**Background**

Children of five and up want a pet that moves, makes noise and does one surprising thing. We need a remote control dinosaur toy robot for indoor floors: a cartoon tyrannosaur that blows visible mist from its mouth, sold with a ball-shaped remote.

**Goals**

- Travel forwards and backwards at 0.15 m/s or more, and turn on the spot.
- Obey the remote from 10 m away in the same room.
- Dance to its own songs, with head and tail moving. The arms stay where a child poses them.
- Notice a hand or a wall in front of it.
- Blow cold mist made from tap water that the child fills in.
- Play for 30 minutes on a charge from a USB lead. The remote uses household cells.

**Constraints**

- Robot at most 370 mm long, 170 mm wide and 260 mm high. Remote at most 90 mm across.
- Robot and remote together at most 750 g, batteries included.
- 60,000 sets a year.
- EN 71-1: no sharp or loose parts after drops from 0.85 m or a pull of 90 N on anything that a child can grip. Children will carry it by the tail.
- IEC 62115: battery covers open only with a tool, and their screws stay with the cover.
- Pushing the toy along or holding it back must not break the drive.
- Spilt water must not reach motors, battery or main electronics.
- We have a toy maker's usual shop: plastics moulding and forming, metal pressing and turning, painting, sewing, electronics assembly and packing. Suppliers cover castings, wire goods, rubber, fasteners, motors and batteries.

**Design reasoning**

**What the brief means in numbers**

I budget 550 g for the robot and 130 g for the remote with its cells. Standing weight is 0.55 × 9.81 = 5.4 N. A drop from 0.85 m brings 5.4 × 0.85 = 4.6 J. The harshest steady load is the 90 N pull, because the tail will be the handle.

**Getting across the floor**

1. **It rolls on its feet.** With 30 mm strides, 0.15 m/s takes five steps a second, and a two-legged walker must shift its weight over one foot each time. Instead each big foot hides a driven 30 mm wheel behind the ankle and a free 12 mm roller under the toes, 62 mm ahead. Two separate drives let it turn on the spot. The sole hangs 2.5 mm above the floor and reaches some 40 mm behind the axle, so it catches a backward tilt.

2. **A 130-size motor and four spur stages per foot.** Each stage is 10 to 30 teeth, so the ratio is 3⁴ = 81.
   - Speed: 9,000 / 81 = 111 rpm, or 0.17 m/s at the tyre.
   - Torque: 0.9 mN·m × 81 × 0.7 = 51 mN·m, or 3.4 N at each tyre. Rolling drag at a tenth of the weight is 0.5 N for the whole toy.
   - Three stages would give 0.52 m/s, too fast for a young child to steer indoors, and a third of the force.
   - Module 0.5 gives 10 mm centres, so the train lies along the foot. The acetal gears between motor and axle run on 2 mm steel pins.

3. **A ramp clutch between last gear and axle.** Its spring has a rate of 3.05 N/mm and is pressed 3.2 mm, which gives 9.8 N. On steep ramps at about 3 mm radius, with friction of 0.2, it slips near 70 mN·m. That is above the drive's 50 mN·m, so it holds in play and gives when a child presses the toy down and pushes. The axle's bearing reaches inside the dished wheel, past the middle of the tyre, so the wheel's load does not overhang.

**A body that gives**

4. **Sprung hips, no hip motors.** The body rocks 10° each way on hollow 17 mm journals until four dogs stop it. The 1.4 mm wire spring has a rate of E·d⁴/(64·D·n) = 7.3 N·mm per degree. A preload of 11° gives 80 N·mm a hip. Both hold upright an upper body of about 340 g (3.3 N), even with its weight 48 mm off the hip line.

5. **One 9 g servo sways head and tail.** A second servo would need room in a torso that battery, board and speaker already fill. At 1 Hz each end needs only a few mN·m, against the servo's 50. The horn's fork moves a peg on the tail's first link. Its 13.5 mm crank turns an equal crank under the neck through a 2 mm wire rod. At 17.5° of servo travel the tail reaches 15°. The head reaches almost 20°, because the axes of the two cranks lean 24° apart; the neck's stops lie at 20° and the tail's at 15°, so there is next to no margin. Before release the servo's travel must be cut to 15°, which turns the head 17°.

6. **The tail is built as a handle.** Three segments and a soft tip hang on acetal links and steel pins. The pins lean back 4°, so weight centres the tail. At 90 N the net section of a link's tab, (8 − 4.55) × 2 = 6.9 mm², carries 13 MPa. Sideways at the tip, 90 N × 130 mm puts about 220 MPa on the first link's two 8 × 2.5 mm flanges; acetal bears some 65, so links and stops must be widened before release. The halves of the three segments are glued as well as screwed.

7. **Arms hold by friction.** An arm of 8 g needs about 3 mN·m to stay up. A rubber ring squeezed from 1.5 to 1.2 mm should give about 20, still to be tested.

**Mist without heat, and water kept in the head**

8. **A perforated piezo disc.** Boiling water takes about 2,600 J/g, so the toy's whole 6 W would make 0.14 g a minute, and hot. A 16 mm disc needs 1.5 W and stays cold. A wick feeds it from a small tank right behind the mouth.

9. **Two lines of defence.** O-rings seal filler and spout to the shell. Drips that still get in meet a curb round the neck's cable way and leave by a 3 mm drain under the chin. The head board is to be varnished, and the neck leads hang in a drip loop that dips below the main board's sockets.

**Power, control and sound**

10. **A removable nickel pack, 4.8 V and 700 mAh.** 3.36 Wh / 6 W = 34 minutes. A lithium cell would be lighter but needs more protection against abuse. The pack is drawn out to charge, through a belly door with two captive M2.5 screws in brass inserts.

11. **Infrared control.** Radio would pass walls, but play stays in one room. The receiver looks through a window on the crown. An emitter in one nostril and a sensor in the other notice a hand. A 28 mm speaker sits behind 35 small holes in the flank.

12. **The remote** is a 78 mm ball for four AAA cells, about 80 mm over its keys. Silicone domes with carbon pills close the contacts on its board.

**How the pieces are made**

At 60,000 sets, moulds suit nearly every piece.

- **Shells in ABS:** 2 mm walls on torso, head and remote, 1.8 mm on legs and feet, 1.5 mm on arms, jaw and tail. Limbs, torso and tail part down the middle. Ribs and posts have 0.55 to 0.7° of draft. Of these shells only skull and throat need side cores.
- **Gears, links, flanges and wheels:** moulded acetal, which runs dry.
- **Claws, teeth, tongue and tail tip:** soft PVC.
- **Eyes and infrared windows:** polycarbonate.
- **Tyres and filler plug:** TPE. Keypad and disc seal are pressed silicone.
- **Axles:** cold-headed steel, nickel plated.
- **Springs and neck rod:** coiled or bent from wire.
- **Boards:** FR4, one each in torso, head and remote.
- **Bought:** motors, servo, speaker, switches, pack, disc, wick, pins, O-rings, inserts and 58 tapping screws.

**Leads**

Two wires from each motor climb the hollow leg and pass the hip through an 8 × 5.6 mm way with the plug on. Eight pass the neck through 12.6 × 5.6 mm. Leads between two shells have loops, so they plug in while the shells stand open.

**Order of assembly**

1. Press pins into the gear case. Add motor, axle with clutch, gears and pinion; close it and press on the wheel.
2. Screw the leg halves together round the motor leads.
3. Lay drive and leg into the outer foot half. Add the roller, close the foot, then fit hatch and toe cap.
4. Lay the wick spring in the tank and weld on the lid. Fit wick and disc, and test for leaks.
5. Close the head round mist unit and board.
6. Pin the tail links and close the segments from the tip forwards.
7. Fit legs and arms to each torso half.
8. Hook head and tail to the servo. Lay them with board, speaker and battery box into the left half, plug in the leads and close with seven screws.
9. Fit pack and door.
10. Build the remote and test every function.

For service, the doors give access to the batteries. Apart from a small hatch on each foot, anything else means opening a shell.

**Check against the brief**

- Size 370 × 170 × 260 mm: met, about 330 × 150 × 235 mm.
- Remote 90 mm: met, about 80 mm.
- Mass 750 g: 680 g by estimate, to be weighed.
- Speed 0.15 m/s: met by calculation, 0.17 m/s.
- Turning on the spot: the two drives allow it, but the toe rollers scrub sideways; to be tested on rugs.
- Reach of 10 m, and sensing a hand or a wall: to be tested.
- Sway and songs: to be tested. Arms holding a pose: to be tested.
- Mist: to be tested.
- Run time 30 minutes: 34 minutes by calculation with a new pack, a thin margin at this high drain; to be tested. An aged pack will fall short. Before release the pack must get AA cells of 1,000 mAh, perhaps for a few grams more: 4.8 Wh / 6 W = 48 minutes, or 38 with a fifth of the capacity gone.
- USB charging: open. The pack's plug is there for a charging lead, which has still to be chosen. Before release it needs a step-up charger that ends the charge by itself, as four nickel cells take up to about 4 × 1.5 = 6 V and USB gives 5 V.
- Household cells in the remote: met.
- Volume: each mould copes; 60,000 shots at 40 s take 670 hours a mould, if pieces used several times a set get more cavities. The press hours of all moulds have still to be added up.
- 90 N pull: missed by calculation on the tail, pulled sideways. Drops and all other pulls: to be tested. The soft claws are likely to fail too, as a narrow flange holds them. A loose claw can choke a child, so before release that flange and its thin neck must both be widened until they hold 90 N on any one claw in test, which takes room in the hand. The filler plug's 3.4 mm stem and its strap, both of soft TPE (10 MPa at 90 N), must be thickened, and the tail tip's halves, on one screw in soft PVC, glued.
- Battery covers: met; door and remote lid have two captive screws each.
- Pushing and holding back: the tyres skid or, with the toy pressed down, the clutch slips; wear is to be tested.
- Spilt water: to be tested. The gap round the back button, above the main board, first needs a seal.

None of the changes due before release is in the model yet: it still has the 700 mAh pack and the claws' narrow flange and thin neck, and it lacks the charger and the rest.

Still open is the floor: 2.5 mm under the sole suits hard floors and thin rugs only. The buyer must say if thick carpet counts; if so, the sole must rise.

Trade-offs I accept: There are no encoders, so moves are timed and the toy drifts. Charging needs a screwdriver. Infrared needs a clear view.

design.py (build123d, millimetres) builds the pieces and their assembly, and ends with product, the parts list, where each made piece names the folder of its shop programs. Part 1 of 4:

FILE: design.py
"""Mist dinosaur with ball remote. The snout points to -x, the robot's left is -y."""

import math
from bisect import bisect
from collections import namedtuple
from functools import cache
from itertools import accumulate

from build123d import *


LEFT, RIGHT = -1, 1
OUTER, INNER = -1, 1  # halves of a left limb; the right limb is its mirror image
LOWER, UPPER = -1, 1
DRAFT = 0.7  # degrees on ribs, bosses and end walls
WALL = 2  # torso, head and remote
LIMB_WALL = 1.8  # legs, feet and toes
THIN_WALL = 1.5  # arms, jaw, tail and inner parts
RIB = 1.2
PLAY = 0.15  # a side, between moulded pieces
LEAD_IN = 0.4  # chamfer on journals, spigots and seats
FAR = 45  # reach of features that end in the skin

# Tapping screws with their posts: a spigot on the pilot post locates the other half.
Screw = namedtuple("Screw", "d length head head_high pilot clear post spigot spigot_high well floor")
BIG = Screw(2.6, 8, 4.9, 2.15, 2.05, 2.8, 5.4, 4.2, 1, 5.5, 2.6)
SMALL = Screw(2.2, 6.5, 4.2, 1.8, 1.75, 2.4, 4.6, 3.6, 0.8, 4.7, 2)
LONG = SMALL._replace(length=8)
BIG_THROUGH, SMALL_THROUGH = BIG._replace(post=6.4, spigot=5.2), SMALL._replace(post=5.6, spigot=4.4, floor=RIB)  # their spigots pass through a third piece

# The battery covers have captive machine screws: an E-clip lies on the waist
CAPTIVE = Screw(2.5, 10, 5, 2.1, pilot=3.5, clear=2.8, post=7, spigot=0, spigot_high=0, well=5.6, floor=2)
WAIST, CLIP, INSERT = (1.9, 6.3), (4.5, 0.5), 4  # diameter and length; DIN 6799 size 1.9; length of the insert
INSERT_TOP = WAIST[1] - CAPTIVE.floor + INSERT  # from the cover's face

# A sculpted form is a row of sections. A row is (x, z of one end, x, z of the other end, half width, fullness, widest line from the second end);
# fullness 2 is an ellipse, and pairs are (-y, +y) for the width and (first end, second end) for the fullness. A row of two numbers is a round tip.
# A swell is (centre, spread, push) and stands on both sides. Lean is the draft (for halves parted at y = 0, at the widest line); splay shears it in y.
Form = namedtuple("Form", "rows count spots swells lean splay", defaults=((), (0.02, 0), 0))

# Motor and loudspeaker as sold
DC_MOTOR_D = 20.1  # can diameter
DC_MOTOR_FLATS = [15.1]  # thickness over the can's flats; none if it is round
DC_MOTOR_BODY = 25  # length of the can and its end cap
DC_MOTOR_CAP = 5  # length of the end cap
DC_MOTOR_TABS = 3  # length of the terminals behind it
DC_MOTOR_SHAFT = 2  # shaft diameter, round
DC_MOTOR_SHAFT_L = 9  # shaft's end from the front
DC_MOTOR_BOSS = 6.1  # boss round the shaft, diameter
DC_MOTOR_BOSS_H = 1.6  # boss height
DC_MOTOR_SCREWS = []  # threads in the front from the middle, along x; none if it is clamped
DC_MOTOR_THREAD = 0  # their thread
DC_MOTOR_VENTS = []  # cooling windows in the can, height; none if closed
SPEAKER_D = 28  # outside diameter
SPEAKER_H = 5  # depth over all
SPEAKER_RIM = 2  # width of the gasket on the rim
SPEAKER_RIM_H = 0.6  # gasket thickness
SPEAKER_TRAY = 2.6  # basket depth, rim to floor
SPEAKER_FLOOR = 22  # diameter of the basket's floor
SPEAKER_CUP = 13.5  # magnet cup diameter
SPEAKER_VENT = 2.2  # vents in the floor

# Torso: two halves, screwed from the right.
TORSO = Form(count=34, spots=(6, 6), rows=(
    (-47, 187, -76, 174, 15, 2.1, 0.5), (-38, 172, -70, 155, 18, 2.1, 0.5), (-27, 160, -67, 136, 22, 2.2, 0.5), (-14, 154, -63, 112, 26, 2.3, 0.5),
    (0, 151, -51, 84, 29, 2.3, 0.5), (14, 149, -21, 66, 31, 2.3, 0.5), (31, 147, 16, 66, 30, 2.3, 0.5), (48, 144, 46, 79, 26, 2.4, 0.5),
    (62, 142, 68, 93, 21, 2.5, 0.5), (76, 141, 84, 103, 18, 2.6, 0.5)))
RUMP_SCREW = (48.5, 136)
TORSO_SCREWS = [(-62, 150), (-59, 130), (-48, 93), (-37, 155), (31, 140), RUMP_SCREW, (54, 92)]
SEAM_DEEP = 0.4
TORSO_SEAMS = [
    [(-37, 177), (-47, 171.5), (-55, 165), (-63, 158), (-74, 152)],
    [(-32, 174), (-42, 169), (-49, 161), (-53, 152), (-55, 139)],
    [(-23, 163), (-31, 160), (-37, 155), (-40, 146), (-44, 139), (-54, 138), (-72, 141)],
    [(-51, 119), (-46, 112), (-39, 104), (-30, 96), (-14, 88)]]
RELIEF = 0.5  # height of the raised spots
FLANK_SPOT = [(50, 133), (45, 130), (41, 124), (46, 118), (55, 116), (60, 121), (56, 128)]
NECK = (-57, 172)  # middle of the head's underside
NECK_LEAN = 20
NECK_GAP = 0.2
NECK_RANGE = 20
NECK_SEAT = 3.9  # depth of the seat under the head
HIP = (4, 112)
HIP_RANGE = 10
HIP_DOGS, HIP_DOG_RADII, HIP_DOG_TIPS = 4, (14, 16.2), (30.9, 33.5)  # dogs on leg and torso end the swing; their tips from the middle
HIP_DOG_WIDE = 180 / HIP_DOGS - HIP_RANGE
HIP_FACE, HIP_SEAT, HIP_PAD = 32, 27, 25  # outer and inner face of the seat, and the pad's diameter
JOURNAL, JOURNAL_SCREWS = 17, 5.3  # hips and neck
HIP_WAY, NECK_WAY = (8, 5.6), (12.6, 5.6)  # the leads pass with their plugs on, 5.8 x 4.5 and 11.8 x 3.2
SHOULDER = (-45, 130)
SHOULDER_FACE, SHOULDER_SEAT, SHOULDER_PAD, SHOULDER_PEG = 25.5, 20, 15, 8
SHOULDER_RANGE = 45
ARM_LUG, ARM_LUG_WIDE, ARM_LUG_RADII, ARM_LUG_DEEP = -42, 60, (6.1, 8.7), 4  # it runs in a curved slot of the torso and ends the swing
WASHER = (11, 3.7, 0.8)  # ISO 7093, holds an arm in
CORD, SQUEEZED = 1.5, 1.2  # O-rings give the shoulders their friction and seal the filler
SPEAKER, SPEAKER_FACE = (38, 102.5), 18.5
GRILLE_HOLE, GRILLE_RINGS = 1.5, ((0, 1), (3.5, 6), (7, 12), (10, 16))
BUTTON, BUTTON_LEAN, BUTTON_SIZE = (-15, 154), 18, (24, 17)
BUTTON_SEAT, BUTTON_EAR, BUTTON_STOP = 3.2, 2.5, 0.35  # it comes down on two ledges just after its switch has closed
TACT_W, TACT_H, TACT_BODY, TACT_TRAVEL, TACT_DEEP = 6, 5, 3.5, 0.25, 11  # 6 x 6 tactile switch
SWITCH, SWITCH_FACE = (27, 92), 23  # the power switch lies in the right flank, its lever in a dish
SWITCH_L, SWITCH_W, SWITCH_H, SWITCH_LEVER, SWITCH_TRAVEL = 12.7, 6.9, 8, (4, 3, 4), 4  # slide switch SPDT 12.7 x 6.9
PACK, PACK_AT = (58, 15, 51), (-3.5, 74)  # four AA nickel cells side by side
PLUG, PLUG_AT, DOOR_RIBS = (6, 8, 22), (-13, 0, 70.3), (-24, 18, 6.4)  # the plug lies right behind the door, between the ribs that carry the pack
LEAD_X, LEAD_WINDOW, LEAD_SLIT = 29.6, (6.5, 7.8), 3.2  # the lead's plug passes the window in the roof, and its knot lies over the slit
BAY, BAY_Z = (66.5, 16), (82, 126)  # room in the battery box
BOX_TABS, BOX_TAB, BOX_TAB_Z = (-22, 12), (8, 19), (BAY_Z[0], BAY_Z[0] + 2)
DOOR, DOOR_TOP, DOOR_SCREWS, EAR_Z = (44.5, 10.5), 95, 39.3, BAY_Z[0]
MAIN_BOARD, MAIN_BOARD_AT, MAIN_BOARD_FACE, BOARD = (66, 38), (-9, 118), 14.5, 1.6
MAIN_BOARD_HOLES = [(-21, 15), (-21, -6), (27, -6)]
PLUG_PITCH, PH_PITCH, XH_PITCH = 1.25, 2, 2.5  # PicoBlade, JST PH and XH plugs
SOCKETS, SOCKET_ROW, SOCKET_HIGH = {"head": -23.5, "servo": -13.1, "button": -6.5, "switch": 0, "right motor": 7.2, "left motor": 14.4, "battery": 22.4,
                                    "speaker": 29.5}, -14.5, 4.5  # along the board's top edge
SPRING_WIRE, SPRING_COIL, SPRING_TURNS, SPRING_PITCH, SPRING_LEG, SPRING_PRELOAD = 1.4, 19.6, 1.5, 1.5, 22, 11
SPRING_PEG, SPRING_PEG_AT, FLANGE_PEG_AT, SPRING_STUB = 3, 19.5, 13.5, 19.3
SPRING_ROOM = HIP_SEAT - PLAY - SPRING_STUB
SPRING_PEG_X = (SPRING_COIL - SPRING_WIRE - SPRING_PEG) / 2
FLANGE, HIP_FLANGE, NECK_FLANGE, FLANGE_KEY = 2, 23, 21, 4.8
NECK_STOP, NECK_LUG = 8, (8.2, 11.6)  # ribs so far from the middle stop two lugs, which bear on them from and to these lengths

# Sway: a 9 g servo behind the battery turns tail and head to the same side. The fork of its horn moves a peg on the tail's first link,
SERVO_CL, SERVO_W, SERVO_UP, SERVO_DOWN, SERVO_AX = 22.8, 12.2, 6.8, 15.9, 6.1  # case: length, width, above and below the ears' underside, axis from its end
SERVO_EARS, SERVO_ET, SERVO_HX, SERVO_HOLE = 32.3, 2.5, 27.8, 2  # ears: length over them, thickness, pitch and size of the holes
SERVO_BOSS, SERVO_BH, SERVO_GEAR, SERVO_LEAD = 11.6, 4, 5.6, 4  # collar round the output and its height, the cover beside it, the lead above the floor
SERVO_SPLINE, SERVO_TEETH, SERVO_SH = 4.8, 21, 3
SERVO_TOP = SERVO_UP + SERVO_BH + SERVO_SH
HORN_SCREW = SMALL._replace(d=2, length=4, head=4, head_high=1.6, clear=2.2)
SERVO_AHEAD, SERVO_AT, CRADLE_MOUTH = 12.5, -11.6, 10.3  # its axis ahead of the pin, its ears under the pin's middle, and where its sleeve begins
HORN_HUB, HORN_TOP, HORN_FORK = 7.2, SERVO_AT + SERVO_TOP + RIB, 7.6
CRANK, CRANK_EYE, CRANK_THICK = 13.5, 5.6, 2.5  # on the horn and under the neck
TAIL_PEG, TAIL_PEG_AHEAD, TAIL_LEVER = 3, 7, 4
DROP, DROP_ARM = 32, (5.6, 8, 10.3)  # length of the arm under the neck; its width, and its faces from the axis
ROD, ROD_HOLE, ROD_BEND, ROD_LIFTS, ROD_CAP = 2, 2.3, 2, (2.2, 3.5), (4.5, 2.5)  # the bends lie so far above horn and arm
SWAY_RANGE = 17.5

# Head: drawn from the neck, z along its axis. Skull and throat meet on a plane from the nose to the filler.
HEAD = Form(count=41, spots=(11, 7), lean=(0, 0.02), rows=(
    (-66, 39), (-61, 50, -61, 28, 12, (2.3, 2.4), 0.46), (-50, 54, -50, 24, 17, (2.3, 2.6), 0.4), (-36, 55, -36, 16, 19, (2.2, 2.6), 0.44),
    (-23, 56, -23, 4, 23, (2.1, 2.3), 0.51), (-9, 58, -9, -4, 27, (2.2, 2.4), 0.52), (3, 57, 3, -4, 27, (2.3, 2.4), 0.49), (13, 49, 13, -2, 22, 2.3, 0.5),
    (19, 37, 19, 7, 13, 2.1, 0.52), (22, 22)),
    swells=(((-4, 14, 55), (17, 10, 13), (-2, 3, 13)), ((-9, 27, 28), (13, 12, 9), (0, 3, 0)), ((-14, 20, 46), (9, 12, 9), (1, -1, 0)),
            ((9, 14, 50), (9, 10, 11), (2.5, 2, 2)), ((-48, 15, 37), (14, 9, 16), (0, 2.2, 0.6))))  # brows, cheeks, eye hollows, back of the brows, muzzle
PALATE, THROAT = 28, -23
# The eyes sit in seats along y, the nostrils in seats along x. Each face leans from its seat's axis by one angle, toward a second from +x or outward.
EYE, EYE_LEAN, EYE_TOWARD, EYE_D, EYE_BALL, EYE_DOME, EYE_SKIRT = (-14, 21, 49), 25, 140, 20.5, 14, 4.5, 4.3
NOSTRIL, NOSTRIL_LEAN, NOSTRIL_TOWARD, NOSTRIL_D = (-60.3, 12.3, 43.2), 52, 22, 5.8
EYE_RIM, NOSTRIL_RIM, RIM_HIGH = 1.8, 1.2, 0.6
NOSTRIL_DEEP, NOSE_LAMP = 10, 7.6  # the sleeve's end and the flange of the lamp in it, from its face
EYE_RIBS = [(-8.8, 10), (8.8, 15.5)]  # the eye is glued down on them
CROWN_WINDOW, CROWN_SIZE, CROWN_DEEP = (-9, 61), (7, 3), 2.6
RECEIVER, LENS_D, LENS_HIGH, LENS_AT = (7, 5, 2.8), 4, 2, 2.4  # 38 kHz receiver: its body, and its lens from the body's end
RECEIVER_FACE = -CROWN_DEEP - LENS_HIGH - 1  # its lens stands in a socket under the window
HEAD_VENTS, VENT_D = (9, 13), 2
JAW_LOBE = [(-30, 28), (-10.5, 25, 9), (-9, -3), (-30, -3)]  # a step in the cheek, where the jaw's lobe ends
HEAD_SCREWS, SNOUT_SCREWS = (10, 15), (-43, 7.5)
HEAD_BOARD, HEAD_BOARD_AT, BOARD_RIBS, DISC_PADS = (50, 23), (-27, 35), -6.5, -4.5
HEAD_SOCKETS = {"neck": (21, 0), "nose sensor": (-21.6, -4.2), "nose emitter": (-21.6, 4.2), "crown": (-16, 0)}
TANK_Z, TANK, TANK_D, FILLER_D, FILLER_END = 22, (-14, 14), 19, 5, 21  # about 5 ml
TANK_RIBS, SKULL_RIB, NOZZLE_D = (-13.1, 9), 5, 7
SPOUT_END, WICK_SLOT, PLUG_VENT = THROAT + WALL + 0.35, 2.5, 0.6
SPOUT_RING, FILLER_RING, FILLER_COLLAR, FILLER_GROOVE = (10, 2), 7, 16.2, (17.4, 19.4)  # O-rings seal spout and filler to the shell
LEAD_NOTCH = 1.6  # the disc's leads leave by its rim, behind the seal's lip
DRAIN, DRAIN_D, CURB = -18.4, 3, 7  # drips pass a curb round the neck's bore and leave under the chin
DISC_D, DISC, SEAL_D, SEAL, TANK_EARS = 16, 0.7, 19.6, 3, 14  # 16 mm mist disc in its silicone ring
WICK, WICK_SPRING = (7, 22), (7, 0.35, 5, 13)  # diameter and length; outside, wire, coils, free length
TETHER_Z, TETHER_X, TETHER_D = 11, 19, 3.4
JAW_OPEN, JAW_AT = 23, (THROAT, PALATE - 0.6)
JAW = Form(count=24, spots=(4, 6), lean=(0, 0.03), rows=(
    (-44, 0), (-40, 7, -40, -7, 8, 2.3, 0.5), (-31, 11.5, -31, -11.5, 12, 2.3, 0.5), (-19, 16, -19, -16, 15, 2.3, 0.5), (-9, 23, -9, -23, 18.5, 2.3, 0.5),
    (4, 30, 4, -30, 24, 2.3, 0.5)))
TONGUE = JAW._replace(rows=(
    (-40.4, 0), (-37.3, 4.5, -37.3, -4.5, 5.3, 2.2, 0.5), (-31, 6, -31, -6, 8.3, 2.3, 0.5), (-19, 7, -19, -7, 11.4, 2.4, 0.5), (-9, 9, -9, -9, 14.6, 2.4, 0.5),
    (4, 12, 4, -12, 20, 2.4, 0.5)))
JAW_TABS, JAW_SLOT, JAW_PEG_D, TONGUE_PEG = (7, 1.6, 9, 14), (11.9, 18), 2.6, -22
LOWER_GUM, GUM, TOOTH = [(-7, 16.4), (-18, 12.6), (-30, 9.6), (-38, 6.2), (-41.3, 0)], (3.6, 1.1), (4.6, 2.6)
KEEL, KEEL_FROM = 2.5, -0.5  # under the lower gum, glued inside the jaw's wall: its depth, and its inner face from the gum's middle
UPPER_GUM = [(-33, 13.5), (-43, 12), (-52, 8.8), (-56.5, 4.5), (-57.6, 0)]

# Arms: drawn from the shoulder, as the left one stands.
ARM = Form(count=38, spots=(6, 4), rows=(
    (10, 0), (6, 8, 6, -8, 6.5, 2.1, 0.5), (-2, 9, -2, -9, 7.5, 2.1, 0.5), (-12, 5, -15, -9, (6.5, 5), 2.1, 0.5), (-18, 4, -27, -10, (6.5, 5.5), 2.1, 0.5),
    (-20, 6, -36, -5, 7, 2.1, 0.5), (-20, 12, -35, 10, 7.5, 2.1, 0.5), (-20, 20, -33, 20, 7, 2.1, 0.5), (-18, 31, -33, 24, 8.5, 2.2, 0.5),
    (-27, 39, -34, 26, 9.5, 2.3, 0.5), (-39, 38, -36, 26, 9.5, 2.5, 0.5), (-46, 30, -37, 24, 9.5, 2.7, 0.5), (-46, 21, -37, 21, 9, 2.7, 0.5)),
    swells=(((-40, 0, 37), (9, 2.5, 7), (-0.3, 0, 0.4)),))
ARM_Y, ARM_FACE = 31, 5.2  # its seam from the robot's middle, and its shoulder face from that seam
ARM_RAISED, ARM_LOWERED = 25, 25  # left and right arm, from the middle of their swing
ARM_SCREWS = [(-13, -2), (-35.5, 32.5)]
CLAWS, CLAW_D, CLAW_LONG, CLAW_PITCH = (-42.2, 26.5), 5.8, 7.5, 5.2
CLAW_NECK, CLAW_FLANGE, CLAW_WEB = (2.2, 6), (3.2, 7.6), (4.4, 5.6)
# Creases between fingers and between toes: the field that they run through, and where each begins and ends from the seam.
FINGER_CREASES = [(-30, 46), (-52, 46), (-52, 20), (-43, 20), (-43, 30), (-33, 33)], 2.8, 5.4

# Legs: drawn about their seam.
LEG = Form(count=34, spots=(6, 6), rows=(
    (11, 142), (27, 134, -8, 137, (10, 7), 2.2, 0.5), (35, 117, -25, 124, (16, 9), 2.2, 0.5), (28, 98, -39, 104, (18, 10), 2.2, 0.5),
    (12, 83, -41, 85, (17, 10), 2.2, 0.5), (2, 72, -32, 69, (13, 10), 2.2, 0.5), (11, 63, -25, 59, (13, 12), 2.3, 0.5), (18, 50, -20, 48, 16, 2.5, 0.5),
    (22, 30, -21, 30, 20, 2.6, 0.5)))
LEG_Y = 44
LEG_SCREWS = [(22, 126), (-27, 96), (-7, 60)]
THIGH_PATCH = [(8, 139), (0, 135), (-1, 129), (5, 122), (3, 111), (5, 98), (12, 94), (18, 100), (22, 111), (30, 116), (29, 127), (20, 137)]
THIGH_ISLAND = [(12, 133), (9, 126), (10, 118), (16, 115), (17, 121), (22, 124), (18, 130)]
THIGH_SPOTS = [((-6, 102), 7), ((0, 90), 5)]
ANKLE = [(-32, 53), (-10.5, 47.5), (-10.5, 37.5, 8), (6.5, 37.5, 8), (6.5, 50), (32, 57)]  # the seam between leg and foot, with its round lobe
ANKLE_SCREWS, ANKLE_TAB, ANKLE_HOLE = [(-17.7, 42), (12.4, 37)], (10, 3), (-2, 5)  # the foot's screws pass through two tabs of the leg
ANKLE_NECKS = [(-19.8, -12.7), (7.9, 15.5)]  # where the tabs meet the leg

# Feet: drawn about the leg's seam; the toes point out a little.
SOLE, SPLAY = 2.5, 0.06
FOOT = Form(count=53, spots=(10, 5), splay=SPLAY, rows=(
    (-57, 35, -42, SOLE, 21, (2.3, 4), 0.16), (-53, 40, -37, SOLE, 25.5, (2.2, 4), 0.14), (-48, 43, -31, SOLE, 28, (2.15, 4.5), 0.12),
    (-42, 43, -24, SOLE, 27.5, (2.1, 4.5), 0.12),
    (-38, 45, -19, SOLE, 28.5, (2.1, 4.5), 0.12), (-33, 45, -14, SOLE, 27, (2.1, 4.5), 0.12), (-27, 47, -9, SOLE, 26.5, (2.2, 4.5), 0.12),
    (-19, 52, -3, SOLE, 25.5, (2.25, 4.5), 0.11),
    (-7, 59, 4, SOLE, 23.5, (2.4, 4.5), 0.1), (9, 60, 13, SOLE, 21.5, (2.4, 4.5), 0.1), (21, 49, 22, SOLE, 19, (2.3, 4), 0.13),
    (29, 34, 29, SOLE, 17, (2.1, 3.5), 0.2),
    (41, 28, 41, SOLE, 14.5, (2.1, 3), 0.25), (54, 19, 54, SOLE, 10, (2.1, 2.4), 0.33), (60, 8)),
    swells=(((-47, 11, 38), (20, 4, 14), (0, 0, -1.6)),))
TOE_CREASES = [(-27, 60), (-65, 60), (-65, 25), (-27, 25)], 10, 14
HEEL_SEAM = [(15, 51), (19, 40), (21, 28), (20, 14), (16, 0)]
CUFF, CUFF_LEAN = (-39.5, SOLE), 23  # the wall from which the toes grow
FOOT_SCREWS = [(-44, 34), (46, 14)]
HATCH = [(-27, 29, 2), (-20, 27, 1), (-19, 19, 2), (0, 21, 2), (0, 34, 2), (-27, 37, 2)]
HATCH_SCREW, HATCH_FACE, HATCH_WINDOW = (-23, 32.7), 13.5, (-16, -3, 23, 31.5)
ROLLER_AT, ROLLER_D, ROLLER_W = (-50, 6), 12, 8
HOOD, HOOD_Y, HOOD_W = (-64, 3, 15.5), -3, 7  # the roller's hood under the toes: front, bottom, top; its middle and half width
TOE_SCREW, TOE_RIB = -60, -53
TOES_Y = SPLAY * TOE_SCREW
MIDDLE_TOE = Form(count=22, spots=(6, 4), lean=(0, 0.03),
                  rows=((-73, 2), (-70, 17, -70, -13, 8, 2.3, 0.5), (-61, 32, -61, -28, 13, 2.3, 0.5), (-48, 38, -48, -34, 14.5, 2.3, 0.5),
                        (-34, 39, -34, -35, 15, 2.3, 0.5)))
SIDE_TOE = Form(count=20, spots=(6, 4), lean=(0, 0.03),
                rows=((-60, 2), (-57, 15, -57, -11, 5.5, 2.2, 0.5), (-50, 25, -50, -21, 8, 2.2, 0.5), (-42, 28, -42, -24, 9, 2.2, 0.5),
                      (-32, 29, -32, -25, 9, 2.2, 0.5)))
TOE_PITCH = 13

# Drive, one in each foot: a 130 motor and four spur stages, 81 to 1. u runs back along the train from the axle
AXLE_AT, DRIVE_TILT = (12, 15), 2.5
MODULE, PINION_TEETH, WHEEL_TEETH, SHIFT, BACKLASH = 0.5, 10, 30, 0.3, (0.03, 0.11)  # backlash off the pinion and off the wheel
CENTRES = MODULE * (PINION_TEETH + WHEEL_TEETH) / 2
STAGES, GEAR_W, GEAR_STEP = 4, 2.5, 4
OUTPUT_W = -1  # underside of the output gear; each gear before it lies a step higher
MOTOR_U, MOTOR_FACE = -STAGES * CENTRES, 5
MOTOR_FLATS = DC_MOTOR_FLATS[0]
CASE_FLOOR, CASE_SEAM, CASE_LOW, CASE_HIGH, CASE_STEP = -3.7, 6.3, 10.2, 14.8, -18.3  # inner faces of the case, and where its cover steps
CASE_WALL, CASE_HALF = 1.3, (11.6, 9.9)
CASE_EARS, CASE_STUB, CASE_POST = (-53, 19.5), -7.5, (-26, 8, 20.5)
GEAR_PIN, GEAR_PIN_GRIP, GEAR_BOSS, GEAR_BORE = 16, 6, 3.95, 2.08  # the pins are pressed into the case and locate its cover; the gears run on them
TYRE_D, TYRE, TYRE_STRETCH, WHEEL_W = 30, 2, 0.3, (-11, -5.6)
AXLE_W, AXLE_STEP, COLLAR, COLLAR_W = (-14, 12), 2.4, 4.2, (8.8, 10)  # the dog is pressed up to the step, on which the output gear lies
BEARING_D, BEARING_END, BEARING_RIBS = 5.4, -9.1, 9.2  # the axle's bearing reaches into the dished wheel, past the middle of the tyre
DOG_D, DOG_TEETH, DOG_RAMP = 8, 6, 0.7  # a ramp clutch slips when the toy is pushed
CLUTCH_WIRE, CLUTCH_COIL, CLUTCH_COILS, CLUTCH_FREE = 0.5, 3.6, 7, 10.5

# Tail: three segments and a tip, each in two halves round a link.
TAIL = Form(count=36, spots=(5, 6), rows=(
    (54, 144, 54, 87, 22, (3, 2), 0.68), (88, 140, 88, 102, 16, (3, 2), 0.7), (118, 138, 118, 110, 12, (3, 2), 0.68),
    (148, 134.5, 148, 113.5, 9.5, (2.8, 2.1), 0.62),
    (175, 130, 175, 116, 7, 2.3, 0.5), (197, 125, 197, 116, 4.5, 2.1, 0.5), (202, 120)))
PIN_LEAN = 4  # the pins lean back, square to the tail's line, so that its weight centres each segment
TAIL_GAP, GAP_FLARE = 5.5, 5
# middle of the gap, its lean, swing each way, the link's height and width, the pin's length
TailJoint = namedtuple("TailJoint", "at lean swing high wide pin")
TAIL_JOINTS = [TailJoint((65, 121), -11, 15, 24, 8, 30), TailJoint((90, 123), 4, 10, 20, 8, 26), TailJoint((120, 125), 4, 10, 14, 7, 20),
               TailJoint((149, 124), 4, 10, 9, 5.5, 14)]
PIN, PIN_AHEAD = 2, (9.5, 9, 11.5, 11.5)  # steel pins, and how far ahead of the gap they stand
LINK_BODY, LINK_EYE_AT, LINK_FLANGE = (15.5, 14.5, 17, 17), (17.5, 19, 21.5, 21.5), 2.5  # from the pin to the end of the link's body and to its screw
LINK_WEB, LINK_TAB, SHELF = 2, 8, (4.5, 1.8)  # the shelves reach so far ahead of the pin and are so thick
SADDLE_HIGH = 1
SADDLES = [
    [(66, 150), (68, 140), (73, 136), (75, 129), (80, 130), (82, 138), (84, 150)],
    [(98, 148), (99, 138), (100, 128), (105, 126), (108, 132), (112, 138), (113, 148)],
    [(129, 145), (129, 136), (132, 131), (138, 131), (142, 135), (143, 145)],
    [(162, 140), (163, 130), (166, 124), (174, 123), (178, 127), (179, 140)]]

# Remote: a ball, drawn from its centre with the keys toward +z and the emitters toward -y.
BALL, BALL_AT = 39, (-148.5, 21)
BALL_TOP, BALL_SIDE = (-0.39, -0.25, 0.89), (0.69, -0.71, 0.12)
PLATE_EDGE, PLATE_PROUD = (25.2, 15.6), 0.5  # height of the yellow plate's edge at the sides, and at front and back
PLATE_RIM = (1.4, 0.4)  # width and height of the bead along that edge
RING_KEY, MIST_KEY, OVAL_KEY_AT, OVAL_KEY_TURNS = 19, 7.5, 27.5, (58, 122, 238, 302)
OVAL_KEY, OVAL_KEY_WINGS = [(7, 0, 1.5), (0, 3.7, 8.5), (-7, 0, 1.5), (0, -3.7, 8.5)], 4.1
KEY_PROUD, KEY_PLAY, KEY_STEM, RING_STEMS, KEY_TRAVEL = 1, 0.25, 3, 13.5, 0.6
RING_PEGS = RING_KEY + 1.4
REMOTE_SOCKETS = {"cells": (0, 21), "side key": (21, 4), "emitters": (0, -20)}  # under the board
SIDE_KEY, SIDE_FIELD = 9, (31, 10)
EMITTER_WINDOW, EMITTER_PITCH, EMITTER_BACK, EMITTER_FLANGE = (14, 5.6), 6, BALL - 7.5, BALL - WALL - 2.1
EMITTER_DIMPLE = (3.6, 0.8)
REMOTE_BOARD_D, REMOTE_BOARD_Z, PAD, DOME_D, DOME_HIGH = 64, 11, 0.8, 8, 3
PILL, AIR_WAY = (3, 0.5), (1, 0.3)  # carbon pills under the domes, and the channels that vent them
REMOTE_SCREWS, LID_SCREWS, BALL_FLOOR = [(21.5, -10), (-21.5, 10)], [(15.6, 13), (-15.6, -13)], -25
CELL_D, CELL_PITCH, CELL_LONG, CELL_BAY, CELL_BAY_TOP = 10.3, 10.5, 44.3, (22, 50), -2.5  # four AAA cells
CELL_Z = CELL_BAY_TOP - 0.1 - CELL_PITCH / 2, CELL_BAY_TOP - 0.1 - 1.5 * CELL_PITCH
CONTACT, CONTACT_BUTTON, CONTACT_BARB, CONTACT_TAB = (0.4, 9.4), 1.2, 0.27, (2.5, 4.3)  # thickness and width of the contact plates
CONTACT_SPRING = CELL_BAY[1] - 2 * CONTACT[0] - CELL_LONG - CONTACT_BUTTON
CONTACT_SLOT, CONTACT_LIP = 0.8, (1, 1.6)  # the plates slide in behind lips


def blended(rows, count):
    """Evenly spaced sections on smooth curves through the rows."""
    pair = lambda v: v if isinstance(v, tuple) else (v, v)
    full = [[*r[:4], *pair(r[4]), *pair(r[5]), r[6]] if len(r) > 2 else None for r in rows]
    tips = [full[0] is None, full[-1] is None]
    for k, near in ((0, 1), (-1, -2)):
        full[k] = full[k] or [*rows[k], *rows[k], 0, 0, *full[near][6:]]
    moves = [(math.dist(a[:2], b[:2]), math.dist(a[2:4], b[2:4]), a[4] - b[4]) for a, b in zip(full, full[1:])]
    steps = [max(first, second) / 2 + math.hypot(first + second, 2 * wider) / 4 for first, second, wider in moves]
    rates = [[(v - u) / h for u, v in zip(a, b)] for a, b, h in zip(full, full[1:], steps)]
    between = [[(p * k + q * h) / (h + k) if i < 6 or p * q > 0 else 0 for i, (p, q) in enumerate(zip(a, b))]
               for a, b, h, k in zip(rates, rates[1:], steps, steps[1:])]
    slopes = [rates[0], *between, rates[-1]]
    for k in (0, -1):
        if tips[k]:
            rate, mid = [1.3 * v for v in rates[k]], full[k][8]
            dx, dz = rate[0] - rate[2], rate[1] - rate[3]
            slopes[k] = [dx * (1 - mid), dz * (1 - mid), -dx * mid, -dz * mid, rate[4], rate[5], 0, 0, 0]
    run, sections = [0, *accumulate(steps)], []
    for i in range(count):
        s = 1.2 * tips[0] + (run[-1] - 1.2 * sum(tips)) * i / (count - 1)
        k = min(bisect(run, s) - 1, len(steps) - 1)
        t, h = (s - run[k]) / steps[k], steps[k]
        weights = (1 + 2 * t) * (1 - t) ** 2, t * (1 - t) ** 2 * h, t * t * (3 - 2 * t), t * t * (t - 1) * h
        sections.append([sum(w * v for w, v in zip(weights, values)) for values in zip(full[k], slopes[k], full[k + 1], slopes[k + 1])])
    return sections


def outline(row, spots, lean):
    """Points round one section: from +y over its first end to -y, and back over its second end."""
    xa, za, xb, zb, left, right, full_a, full_b, mid = row
    a, b = Vector(xa, 0, za), Vector(xb, 0, zb)
    centre, points = b + (a - b) * mid, []
    for half, end, power, way, count in ((right, a, full_a, 1, spots[0]), (-left, a, full_a, -1, spots[0]), (-left, b, full_b, 1, spots[1]),
                                         (right, b, full_b, -1, spots[1])):
        high = (end - centre).length
        unit = [(math.cos(t) ** (2 / power), math.sin(t) ** (2 / power)) for t in (k * math.pi / 120 for k in range(61))]
        fine = [(c * half * (1 - lean[1] * s * high / abs(half)), s * (high - lean[0] * c * abs(half))) for c, s in unit][::way]
        turn = [abs(math.atan2(q[1] - p[1], abs(q[0] - p[0]))) for p, q in zip(fine, fine[1:])]
        run = [0, *accumulate(math.dist(p, q) / (high + abs(half)) + 0.2 * abs(v - u) for p, q, u, v in zip(fine, fine[1:], [turn[0], *turn], turn))]
        for k in range(count):
            i = bisect(run, s := run[-1] * k / count) - 1
            y, h = (u + (v - u) * (s - run[i]) / (run[i + 1] - run[i]) for u, v in zip(fine[i], fine[i + 1]))
            points.append(centre + (end - centre) * (h / high) + Vector(0, y, 0))
    return points


@cache
def surface(form):
    """The form's sections as rings of (point, outward normal)."""
    def swollen(p):
        for (x, y, z), (a, b, c), (dx, dy, dz) in form.swells:
            p += sum((Vector(dx, side * dy, dz) * math.exp(-((p.X - x) / a) ** 2 - ((p.Y - side * y) / b) ** 2 - ((p.Z - z) / c) ** 2)
                      for side in (-1, 1)), Vector())
        return p + Vector(0, form.splay * p.X, 0)

    net = [[swollen(p) for p in outline(row, form.spots, form.lean)] for row in blended(form.rows, form.count)]
    last, size = form.count - 1, len(net[0])
    normal = lambda i, j: (net[min(i + 1, last)][j] - net[max(i - 1, 0)][j]).cross(net[i][(j + 1) % size] - net[i][j - 1]).normalized()
    out = math.copysign(1, normal(last // 2, 0).Y)
    return [[(net[i][j], normal(i, j) * out) for j in range(size)] for i in range(form.count)]


@cache
def sculpt(form, inset, side, across="y"):
    """One side of a form, lofted inset under its skin. It runs a little past the parting."""
    a, b = form.spots
    first, last = {("y", -1): (a, 2 * a + b), ("y", 1): (-b, a), ("z", 1): (0, 2 * a), ("z", -1): (-2 * b, 0)}[across, side]
    past = 2 + (inset > 1.2 and a + b > 9)
    arcs = [[p - n * inset for p, n in (ring[j % len(ring)] for j in range(first - past, last + past + 1))] for ring in surface(form)]
    for k in (0, -1):
        centre = sum(arcs[k], Vector()) / len(arcs[k])
        square = sum(((p - centre).cross(q - centre) for p, q in zip(arcs[k], arcs[k][1:])), Vector()).normalized()
        arcs[k] = [p - square * (p - centre).dot(square) for p in arcs[k]]
    return Solid.make_loft([Wire([Edge.make_spline(arc, parameters=list(range(len(arc)))), Edge.make_line(arc[-1], arc[0])]) for arc in arcs])


def slope(degrees):
    return math.tan(math.radians(degrees))


def polar(radius, degrees, about=(0, 0)):
    return about[0] + radius * math.cos(math.radians(degrees)), about[1] + radius * math.sin(math.radians(degrees))


def box(u0, u1, v0, v1, r=0):
    return [(u0, v0, r), (u1, v0, r), (u1, v1, r), (u0, v1, r)]


def turn(corners, degrees, to=(0, 0)):
    """An outline turned about its origin and set down at a place."""
    return [(*polar(math.hypot(u, v), degrees + math.degrees(math.atan2(v, u)), to), *r) for u, v, *r in corners]


def prism(corners, tip, root, along="y", draft=DRAFT, grow=0, at=None):
    """An outline of corners (u, v, radius) drawn out along an axis. It has its size at tip (or at), and widens toward root by the draft."""
    grow += slope(draft) * abs(root - (tip if at is None else at))
    flat = [Vector(*c[:2]) for c in corners]
    hand = math.copysign(1, sum(p.cross(q).Z for p, q in zip(flat, flat[1:] + flat[:1])))
    lift = lambda p, w=root: Vector(*{"x": (w, p.X, p.Y), "y": (p.X, w, p.Y), "z": (p.X, p.Y, w)}[along])
    bends = []
    for k, (corner, p) in enumerate(zip(corners, flat)):
        into, onto = (p - flat[k - 1]).normalized(), (flat[(k + 1) % len(flat)] - p).normalized()
        p += Vector(into.Y + onto.Y, -into.X - onto.X) * (hand * grow / (1 + into.dot(onto)))
        radius = corner[2] + grow * math.copysign(1, into.cross(onto).Z * hand) if corner[2:] and corner[2] else 0
        half = math.radians(into.get_angle(onto)) / 2
        leg, rise = radius * math.tan(half), radius * (1 / math.cos(half) - 1)
        bends.append([lift(q) for q in ((p - into * leg, p + (onto - into).normalized() * rise, p + onto * leg) if radius > 0 else (p,))])
    edges = [Edge.make_three_point_arc(*b) for b in bends if len(b) == 3] + [Edge.make_line(a[-1], b[0]) for a, b in zip(bends, bends[1:] + bends[:1])]
    face, way = Face(Wire(edges)), lift(Vector(), tip - root)
    face = face if face.normal_at().dot(way) > 0 else -face
    return Solid.extrude_taper(face, way, draft) if draft else Solid.extrude(face, way)


def turned(profile, at=(0, 0, 0), way=(0, 0, 1)):
    """A profile of (radius, height) revolved about an axis."""
    plane = Plane(at, z_dir=way).rotated((0, 0, 0))
    out = plane.x_dir.rotate(Axis((0, 0, 0), way), 37)
    return Solid.revolve(Face(Wire.make_polygon([plane.origin + out * r + plane.z_dir * h for r, h in profile])), 360, Axis(at, way))


def cone(tip, root, d, draft=DRAFT, lead=0, mouth=0):
    """A round post or hole, d across at its tip and wider toward its root; lead chamfers the tip, and mouth flares the root."""
    way = Vector(root) - Vector(tip)
    long, r = way.length, d / 2
    wide = r + long * slope(draft)
    return turned([(0, 0), *([(r - lead, 0), (r + lead * slope(draft), lead)] if lead else [(r, 0)]),
                   *([(wide - mouth * slope(draft), long - mouth), (wide + mouth, long)] if mouth else [(wide, long)]), (0, long)], tip, way)


def ball(radius):
    return Solid.make_sphere(radius).rotate(Axis.Z, 37)


def peg(place, tip, root, d, **more):
    """A cone along y at a place (x, z)."""
    return cone((place[0], tip, place[1]), (place[0], root, place[1]), d, **more)


def stud(place, tip, root, d, **more):
    """A cone along z at a place (x, y)."""
    return cone((*place, tip), (*place, root), d, **more)


def arc(place, tip, root, radii, middle, wide, at):
    """A drafted piece of a ring along y, wide degrees about its middle; its end faces are radial at y = at."""
    inner, outer = radii
    wedge = prism([place, *(polar(3 * outer, middle + k * wide / 2, place) for k in (-1, 0, 1))], tip, root, draft=0.55, at=at)
    return (peg(place, tip, root, 2 * outer) - peg(place, root, tip, 2 * (inner - abs(root - tip) * slope(DRAFT)))) & wedge


def pilot_post(at, way, screw, reach=FAR, spigot=None):
    """The post that a screw bites in. It ends at a face, and its spigot points along way to the screw's head."""
    high, r = screw.spigot_high if spigot is None else spigot, screw.post / 2
    top = [(screw.spigot / 2, 0), (screw.spigot / 2 - high * slope(DRAFT), high - 0.2), (screw.spigot / 2 - 0.2, high)] if high else []
    deep = min(reach, 8 * screw.pilot)
    tip = screw.pilot / 2 - (deep + high) * slope(0.55)
    floor = [(tip, -deep), (0, -deep), (0, -reach)] if deep < reach else [(tip, -reach)]
    return turned([*floor, (r + reach * slope(DRAFT), -reach), (r, 0), *top, (screw.pilot / 2 + 0.2, high), (screw.pilot / 2, high - 0.2)], at, way)


def well_post(at, way, screw, reach=FAR, seat=True):
    """The tube round a screw's well, with a seat for the spigot."""
    r, deep = screw.well / 2 + RIB, screw.spigot_high + 0.1
    mouth = [(screw.clear / 2, deep), (screw.spigot / 2 + 0.08, deep), (screw.spigot / 2 + 0.08, 0.2),
             (screw.spigot / 2 + 0.28, 0)] if seat else [(screw.clear / 2, 0)]
    return turned([(r, 0), (r + reach * slope(DRAFT), reach), (screw.clear / 2, reach), *mouth], at, way)


def well(at, way, screw, reach=FAR):
    return cone(Vector(at) + Vector(way) * screw.floor, Vector(at) + Vector(way) * reach, screw.well)


def seam(points, side):
    """A drafted blade along y that draws a line through points (x, z) on one side."""
    line, rims = Edge.make_spline([Vector(x, 0, z) for x, z in points]), []
    for y, wide in ((-side, 0.25), (side * FAR, 1.1)):
        banks = [[line @ (k / 12) + Vector(0, y, 0) + (line % (k / 12)).cross(Vector(0, way * wide / 2, 0)) for k in range(13)] for way in (1, -1)]
        rims.append(Wire([*(Edge.make_spline(bank, parameters=list(range(13))) for bank in banks),
                          *(Edge.make_line(banks[0][k], banks[1][k]) for k in (0, -1))]))
    return Solid.make_loft(rims, ruled=True)


def blotch(points, side, draft=DRAFT):
    """A smooth outline through points (x, z), drawn out along y from the parting with draft."""
    line, count = Edge.make_spline([Vector(x, 0, z) for x, z in points], periodic=True), 3 * len(points)
    hand = math.copysign(1, sum(a[0] * b[1] - a[1] * b[0] for a, b in zip(points, points[1:] + points[:1])))
    ring = lambda y: [line @ (k / count) + Vector(0, side * y, 0) + (line % (k / count)).cross(Vector(0, hand * y * slope(draft), 0)) for k in range(count)]
    return Solid.make_loft([Wire([Edge.make_spline(ring(y), periodic=True, parameters=list(range(count + 1)))]) for y in (0, FAR)], ruled=True)


def crease(form, side, field, near, far):
    """What a lengthwise crease takes from the skin: a step at near, from which the skin runs out nearly level to far."""
    level = lambda y: Plane((0, side * y, 0), x_dir=(1, form.splay, 0), z_dir=(-form.splay, 1, 0))
    stretched = sculpt(form, 0, side).transform_geometry(Matrix([[1, 0, 0, 0], [-2 * form.splay, 3, 0, -2 * side * far], [0, 0, 1, 0]]))
    return (prism(field, -side * FAR, side * FAR, at=0) & half_space(level(near), side) & half_space(level(far + 0.5), -side)) - stretched


def half_space(parting, side):
    """All that lies on one side of a parting plane."""
    return Solid.make_box(900, 900, 200, parting).moved(Location(parting.from_local_coords((-450, -450, 100 * side - 100)) - parting.origin))


MIDDLE = Plane((0, 0, 0), x_dir=(1, 0, 0), z_dir=(0, 1, 0))


def hollow(skin, side, wall, parting=MIDDLE):
    """The bare half shell of a skin."""
    return (skin(0, side) & half_space(parting, side)) - skin(wall, side)


def inside(skin, side, wall, fittings):
    """Posts and ribs, ended in the middle of the wall."""
    return [solid for fitting in fittings for solid in (fitting & skin(wall / 2, side)).solids()]


def mirrored(shape):
    with BuildPart() as other:
        add(shape.mirror(Plane.XZ))
    return other.part


NECK_FRAME = Pos(NECK[0], 0, NECK[1]) * Rot(0, -NECK_LEAN, 0)
BUTTON_FRAME = Pos(BUTTON[0], 0, BUTTON[1]) * Rot(0, BUTTON_LEAN, 0)
SWITCH_FRAME = Plane((SWITCH[0], SWITCH_FACE - SWITCH_H, SWITCH[1]), x_dir=(0, 0, 1), z_dir=(0, 1, 0)).location


def oval(long, wide, grow=0):
    return box(-long / 2 - grow, long / 2 + grow, -wide / 2 - grow, wide / 2 + grow, wide / 2 + grow - 0.3)


@cache
def torso_skin(inset, side):
    neck = prism(turn(box(-40, 40, -NECK_GAP, 40), NECK_LEAN, NECK), -5 * side, side * FAR, grow=inset, at=0)
    return sculpt(TORSO, inset, side) - neck - tail_gap(0, 1, inset, side)


def door_outline(grow):
    long, wide = DOOR
    return prism([(-long, -3, 2), (2 - long, -wide, 4), (long - 2, -wide, 4), (long, -3, 2), (long, 3, 2), (long - 2, wide, 4), (2 - long, wide, 4),
                  (-long, 3, 2)], 55, DOOR_TOP, "z", grow=grow, at=75)


def switch_outline(r=0):
    x, z = SWITCH
    return box(x - SWITCH_W / 2, x + SWITCH_W / 2, z - SWITCH_L / 2, z + SWITCH_L / 2, r)


def spring_web(reach):
    """The web that braces two pegs of the hip spring against each other."""
    return box(reach - RIB / 2, reach + RIB / 2, -SPRING_PEG_X, SPRING_PEG_X)


def shoulder_slot(side, tip, root, grow, more=0):
    radii = ARM_LUG_RADII[0] - grow, ARM_LUG_RADII[1] + grow
    return arc(SHOULDER, side * tip, side * root, radii, ARM_LUG + ARM_RAISED, ARM_LUG_WIDE + 2 * SHOULDER_RANGE + more, side * SHOULDER_FACE)


def servo_cradle(side):
    """On the left a saddle for the servo's collar; on the right a sleeve round its case, in which two ribs take the ear."""
    out, end = side * FAR, SERVO_CL - SERVO_AX + 0.1
    across = lambda low, high, half: turn(box(-SERVO_AHEAD - half, -SERVO_AHEAD + half, SERVO_AT + low, SERVO_AT + high), -PIN_LEAN, hinge_at(0))
    if side == LEFT:
        saddle = prism(across(SERVO_UP + WALL, SERVO_UP + WALL + THIN_WALL, SERVO_BOSS / 2 + RIB), -2, out, draft=0.55)
        return [saddle - servo_frame() * stud((0, 0), 0, SERVO_TOP, SERVO_BOSS + 0.1, draft=0)]
    case = across(-SERVO_DOWN, SERVO_UP, SERVO_W / 2)
    sleeve = prism(case, CRADLE_MOUTH, out, grow=THIN_WALL, draft=0.55) - prism(case, out, 0, draft=0.55, grow=0.08, at=end)
    mouth = prism(case, CRADLE_MOUTH + 1, CRADLE_MOUTH - 1, draft=30, grow=LEAD_IN, at=CRADLE_MOUTH)
    low = -TAIL_JOINTS[0].high / 2 - 0.3
    tie = prism(turn(box(-SHELF[0] - 1, 0.5 - SHELF[0], low - SHELF[1] + 0.2, low - 0.2), -PIN_LEAN, hinge_at(0)), CRADLE_MOUTH + 1, out, draft=0.55)
    return [sleeve - mouth, tie, *(prism(across(z, z + RIB, SERVO_W / 2 + 0.5), end, out, draft=0.55) for z in (-RIB - PLAY, SERVO_ET + PLAY))]


def torso_cuts(side):
    """What the mould's core forms, and what its cavity forms."""
    openings = [
        NECK_FRAME * stud((0, 0), -NECK_SEAT - 1, 1, JOURNAL + 2 * PLAY, draft=0),
        BUTTON_FRAME * prism(oval(*BUTTON_SIZE, 0.25), -BUTTON_SEAT - 0.5, 6, "z", draft=0),
        link_window(0, side), pin_seat(0)]
    wells = [
        peg(HIP, side * (HIP_SEAT - 0.1), side * HIP_FACE, JOURNAL + 2 * PLAY, draft=0.55, mouth=LEAD_IN),
        peg(SHOULDER, side * (SHOULDER_SEAT - 0.1), side * SHOULDER_FACE, SHOULDER_PEG + 2 * PLAY, draft=0.55),
        shoulder_slot(side, SHOULDER_SEAT - 0.1, SHOULDER_FACE + 1, 0.3),
        peg(SHOULDER, side * (ARM_Y - ARM_FACE - SQUEEZED), side * FAR, SHOULDER_PEG + 2 * CORD + 0.8),
        peg(SHOULDER, side * SHOULDER_FACE, side * (SHOULDER_FACE + 4), SHOULDER_PAD + 8, draft=60)]
    if side == RIGHT:
        openings += [prism(switch_outline(), SWITCH_FACE, 0, grow=0.1)]
        wells += [well((x, 0, z), (0, 1, 0), BIG) for x, z in TORSO_SCREWS]
        wells += [prism(switch_outline(1.5), SWITCH_FACE + THIN_WALL, FAR, draft=3),
                  SWITCH_FRAME * prism(box(-4.5, 4.5, -2, 2, 0.6), SWITCH_H - 0.1, SWITCH_H + 3, "z")]
    return openings, wells


def torso_half(side):
    out, lean, stop = side * FAR, -BUTTON_LEAN, -BUTTON_SEAT - RIB - BUTTON_STOP
    fittings = [
        peg(HIP, side * HIP_SEAT, out, JOURNAL + 4), peg(SHOULDER, side * SHOULDER_SEAT, out, SHOULDER_PAD - 1),
        peg(SHOULDER, side * (SHOULDER_FACE - WALL), out, SHOULDER_PAD + 13),
        shoulder_slot(side, SHOULDER_SEAT, SHOULDER_FACE, 0.3 + RIB, 24),
        *(peg((HIP[0] + x, HIP[1] - SPRING_PEG_AT), side * SPRING_STUB, out, SPRING_PEG - 0.12, lead=LEAD_IN) for x in (-SPRING_PEG_X, SPRING_PEG_X)),  # hold the spring
        prism(turn(spring_web(SPRING_PEG_AT), -90, HIP), side * (SPRING_STUB + 2 * LEAD_IN), out),
        prism(turn(box(-25, 25, -NECK_SEAT + 0.1, -1.8), NECK_LEAN, NECK), 0, out),  # neck seat
        *(prism(turn(box(*sorted((way * NECK_LUG[0], way * 24)), -NECK_SEAT - FLANGE - 0.3, -3), NECK_LEAN, NECK), side * NECK_STOP, out) for way in (-1, 1)),
        prism(turn(box(-16, 16, -BUTTON_SEAT, -1.6), lean, BUTTON), 0, out),  # seat of the button's ears
        prism(turn(box(-2.4, 2.4, -TACT_DEEP - THIN_WALL, -TACT_DEEP), lean, BUTTON), 0, out),  # shelf of its switch
        prism(turn(box(-0.7, 0.7, -TACT_DEEP - 0.5, -TACT_DEEP + 5), lean, BUTTON), side * (TACT_W / 2 + 0.05), out),
        prism(turn(box(-5, 5, stop - WALL, stop), lean, BUTTON), side * (BUTTON_SIZE[1] / 2 - WALL), out),  # ledge under its rim
        *servo_cradle(side),
        *(shelf - peg(SPEAKER, -SPEAKER_FACE, 1, SPEAKER_D + 2 * PLAY) for shelf in pin_shelves(0, side)),
        *(prism(box(x - BOX_TAB[0] / 2, x + BOX_TAB[0] / 2, *BOX_TAB_Z), side * (BAY[1] / 2 + 3), out, grow=THIN_WALL + PLAY)
          - prism(box(x - BOX_TAB[0] / 2, x + BOX_TAB[0] / 2, *BOX_TAB_Z), out, 0, draft=0.55, grow=0.08, at=side * BOX_TAB[1]) for x in BOX_TABS)]
    if side == LEFT:
        fittings += [pilot_post((x, 0, z), (0, 1, 0), BIG) for x, z in TORSO_SCREWS]
        fittings += [prism(turn(box(2.2, 4.2, -0.2 - RIB, -0.2), -PIN_LEAN, RUMP_SCREW), 0, out, draft=0.55)]  # ties this post to the pin's shelf
        fittings += [pilot_post((MAIN_BOARD_AT[0] + u, -MAIN_BOARD_FACE - BOARD, MAIN_BOARD_AT[1] - v), (0, 1, 0), SMALL, spigot=0)
                     for u, v in MAIN_BOARD_HOLES]
        r = SPEAKER_D / 2
        fittings += [turned([(r - 2, 0), (r + PLAY, 0), (r + PLAY, 1.2), (r + PLAY + LEAD_IN, 1.6), (r + 1.4, 1.6), (r + 1.6, -16), (r - 2.2, -16)],
                            (SPEAKER[0], -SPEAKER_FACE, SPEAKER[1]), (0, 1, 0))]
    else:
        fittings += [well_post((x, 0, z), (0, 1, 0), BIG) for x, z in TORSO_SCREWS]
        fittings += [prism(switch_outline(0.3), SWITCH_FACE - 5, out, grow=RIB + 0.2)]
    openings, wells = torso_cuts(side)
    with BuildPart() as half:
        add(hollow(torso_skin, side, WALL))
        add((blotch(FLANK_SPOT, side) & sculpt(TORSO, -RELIEF, side)) - sculpt(TORSO, SEAM_DEEP, side))
        for line in TORSO_SEAMS:
            add(seam(line, side) - sculpt(TORSO, SEAM_DEEP, side), mode=Mode.SUBTRACT)
        add(door_outline(PLAY), mode=Mode.SUBTRACT)  # battery door
        add(peg(HIP, side * HIP_FACE, side * 24, HIP_PAD, draft=3) - torso_skin(WALL / 2, side))
        add(peg(SHOULDER, side * SHOULDER_FACE, side * 17, SHOULDER_PAD, draft=3) - torso_skin(WALL / 2, side))
        add([arc(HIP, side * HIP_DOG_TIPS[1], side * 24, HIP_DOG_RADII, 360 * (k + 0.5) / HIP_DOGS, HIP_DOG_WIDE, side * HIP_FACE) - torso_skin(WALL / 2, side)
             for k in range(HIP_DOGS)])
        add(inside(torso_skin, side, WALL, fittings))
        add(openings + wells, mode=Mode.SUBTRACT)
        if side == LEFT:
            add([peg(polar(r, 360 * k / n, SPEAKER), -SPEAKER_FACE, -FAR, GRILLE_HOLE, draft=0) for r, n in GRILLE_RINGS for k in range(n)], mode=Mode.SUBTRACT)
    return half.part


def make_left_torso():
    return torso_half(LEFT)


def make_right_torso():
    return torso_half(RIGHT)


def make_back_button():
    long, wide = BUTTON_SIZE
    with BuildPart() as button:
        add(prism(oval(long, wide), 3, -BUTTON_SEAT - RIB, "z", at=0))
        fillet(button.faces().sort_by(Axis.Z)[-1].edges(), 3.2)
        add(prism(box(-long / 2 - BUTTON_EAR, long / 2 + BUTTON_EAR, -3, 3, 1), -BUTTON_SEAT - 0.15, -BUTTON_SEAT - RIB, "z"))  # ears under the skin
        add(button_room(), mode=Mode.SUBTRACT)
        add(stud((0, 0), TACT_H - TACT_DEEP, 2, 3))  # stem on the switch
    return button.part

def button_room():
    with BuildPart() as room:
        add(prism(oval(*BUTTON_SIZE, -THIN_WALL - 0.1), 3 - THIN_WALL, -BUTTON_SEAT - RIB - 1, "z"))
        fillet(room.faces().sort_by(Axis.Z)[-1].edges(), 1.7)
    return room.part


def bay_room():
    return prism(box(-BAY[0] / 2, BAY[0] / 2, -BAY[1] / 2, BAY[1] / 2, 1), BAY_Z[1], BAY_Z[0], "z", draft=0.55, at=BAY_Z[1] - 10)


def screw_way(at, face):
    """Room for a captive screw's clip and shank, up from a cover's face."""
    return [stud(at, face + CLIP[1] + 0.2, face - 1, CLIP[0] + 0.4, draft=0), stud(at, face + INSERT_TOP - INSERT, face, CAPTIVE.clear, draft=0)]


def insert_seat(at, face):
    """The insert goes in from behind, so that the screw draws it on to its shoulder."""
    return stud(at, face + INSERT_TOP - INSERT, face + INSERT_TOP + 0.3, CAPTIVE.pilot, draft=0, mouth=0.3)


def make_battery_box():
    roof, r, (wide, long) = BAY_Z[1] + THIN_WALL, CAPTIVE.post / 2, LEAD_WINDOW
    with BuildPart() as case:
        add(prism(box(-BAY[0] / 2, BAY[0] / 2, -BAY[1] / 2, BAY[1] / 2, 1), roof, BAY_Z[0], "z", draft=0.55, grow=RIB + 0.1, at=BAY_Z[1] - 10))
        for x in BOX_TABS:
            add(prism(box(x - BOX_TAB[0] / 2, x + BOX_TAB[0] / 2, -BOX_TAB[1], BOX_TAB[1], 1), *BOX_TAB_Z, "z", draft=0))
        add(prism(box(-DOOR_SCREWS, DOOR_SCREWS, 0.5 - BAY[1] / 2, BAY[1] / 2 - 0.5, 4), EAR_Z + WALL, EAR_Z, "z", draft=0))  # flanges at the bosses
        add(prism(box(-DOOR_SCREWS - r, DOOR_SCREWS + r, -r, r, r - 0.1), EAR_Z + INSERT_TOP + 0.3, EAR_Z, "z"))
        add([cut for x in (-DOOR_SCREWS, DOOR_SCREWS) for cut in (*screw_way((x, 0), EAR_Z), insert_seat((x, 0), EAR_Z))], mode=Mode.SUBTRACT)
        add(bay_room(), mode=Mode.SUBTRACT)
        add([prism(outline, roof + 1, BAY_Z[1] - 1, "z", draft=0) for outline in (
            box(LEAD_X - wide / 2, LEAD_X + wide / 2, -0.2, long - 0.2, 0.6), box(LEAD_X - LEAD_SLIT / 2, LEAD_X + LEAD_SLIT / 2, -4, 1, 1.4))], mode=Mode.SUBTRACT)
    return case.part


def door_wells():
    return [well((x, 0, EAR_Z), (0, 0, -1), CAPTIVE) for x in (-DOOR_SCREWS, DOOR_SCREWS)]


def belly(inset):
    return sculpt(TORSO, inset, LOWER, "z")


def make_battery_door():
    fittings = [well_post((x, 0, EAR_Z), (0, 0, -1), CAPTIVE, seat=False) for x in (-DOOR_SCREWS, DOOR_SCREWS)]
    fittings += [prism(box(*DOOR_RIBS[:2], y - RIB / 2, y + RIB / 2), PACK_AT[1], 55, "z") for y in (-DOOR_RIBS[2], DOOR_RIBS[2])]
    with BuildPart() as door:
        add((door_outline(0) & belly(0)) - belly(WALL))
        add([fitting & belly(WALL / 2) for fitting in fittings])
        add(door_wells(), mode=Mode.SUBTRACT)
    return door.part


def cable_way(size, tip, root):
    return prism(box(-size[0] / 2, size[0] / 2, -size[1] / 2, size[1] / 2, 1.5), tip, root, "z", draft=0.55)


def flange_holes(way):
    return [cable_way(way, FLANGE + 1, -2), *(stud((0, y), -1, FLANGE + 1, SMALL.clear, draft=0) for y in (-JOURNAL_SCREWS, JOURNAL_SCREWS))]


def flange_key():
    """It lies in a slot across the journal's end and carries the torque."""
    return prism(box(0.5 - JOURNAL / 2, JOURNAL / 2 - 0.5, -FLANGE_KEY / 2, FLANGE_KEY / 2, 0.6), 0.15 - THIN_WALL, 0.5, "z", at=0)


def make_hip_flange():  # holds the leg in its seat and turns the spring
    reach = FLANGE_PEG_AT + SPRING_PEG / 2 + 0.6
    with BuildPart() as flange:
        with BuildSketch():
            Circle(HIP_FLANGE / 2)
            with Locations((reach / 2, 0)):
                RectangleRounded(reach, SPRING_COIL + 3, 0.8)
        extrude(amount=FLANGE)
        add([flange_key(), *(stud((FLANGE_PEG_AT, y), SPRING_ROOM, 1, SPRING_PEG - 0.12, lead=LEAD_IN) for y in (-SPRING_PEG_X, SPRING_PEG_X))])
        add(prism(spring_web(FLANGE_PEG_AT), SPRING_ROOM - 1, 1, "z"))
        add(flange_holes(HIP_WAY), mode=Mode.SUBTRACT)
    return flange.part


def make_spring_hub():  # carries the hip spring and keeps it on the flange
    r, top = (SPRING_COIL - SPRING_WIRE) / 2 - 0.3, SPRING_ROOM - FLANGE
    with BuildPart() as hub:
        with BuildSketch(Plane.XZ):
            Polygon((0, 0), (r - LEAD_IN, 0), (r - 0.05, LEAD_IN), (r, top - 1), (r + 2.2, top - 1), (r + 2.2, top), (r - RIB + 0.07, top), (r - RIB, RIB),
                    (0, RIB), align=None)
        revolve(axis=Axis.Z)
        add(flange_holes(HIP_WAY), mode=Mode.SUBTRACT)
    return hub.part


def make_hip_spring():  # its legs straddle the pegs of both flange and torso
    r = SPRING_COIL / 2
    with BuildPart() as spring:
        with BuildLine() as path:
            coil = add(Edge.make_helix(SPRING_PITCH, SPRING_PITCH * SPRING_TURNS, r).rotate(Axis.Z, 90))
            Line((SPRING_LEG, r, 0), (0, r, 0))
            Line((0, -r, SPRING_PITCH * SPRING_TURNS), (SPRING_LEG, -r, SPRING_PITCH * SPRING_TURNS))
        with BuildSketch(Plane((SPRING_LEG, r, 0), z_dir=(-1, 0, 0))):
            Circle(SPRING_WIRE / 2)
        sweep(path=path.wires()[0], transition=Transition.TRANSFORMED)
    return spring.part


def over_drop_eye():
    """The room beside the drop arm and over its eye."""
    return prism(box(-4, 4, -CRANK - CRANK_EYE, -DROP_ARM[2]), DROP, -1, "z", draft=0.55)
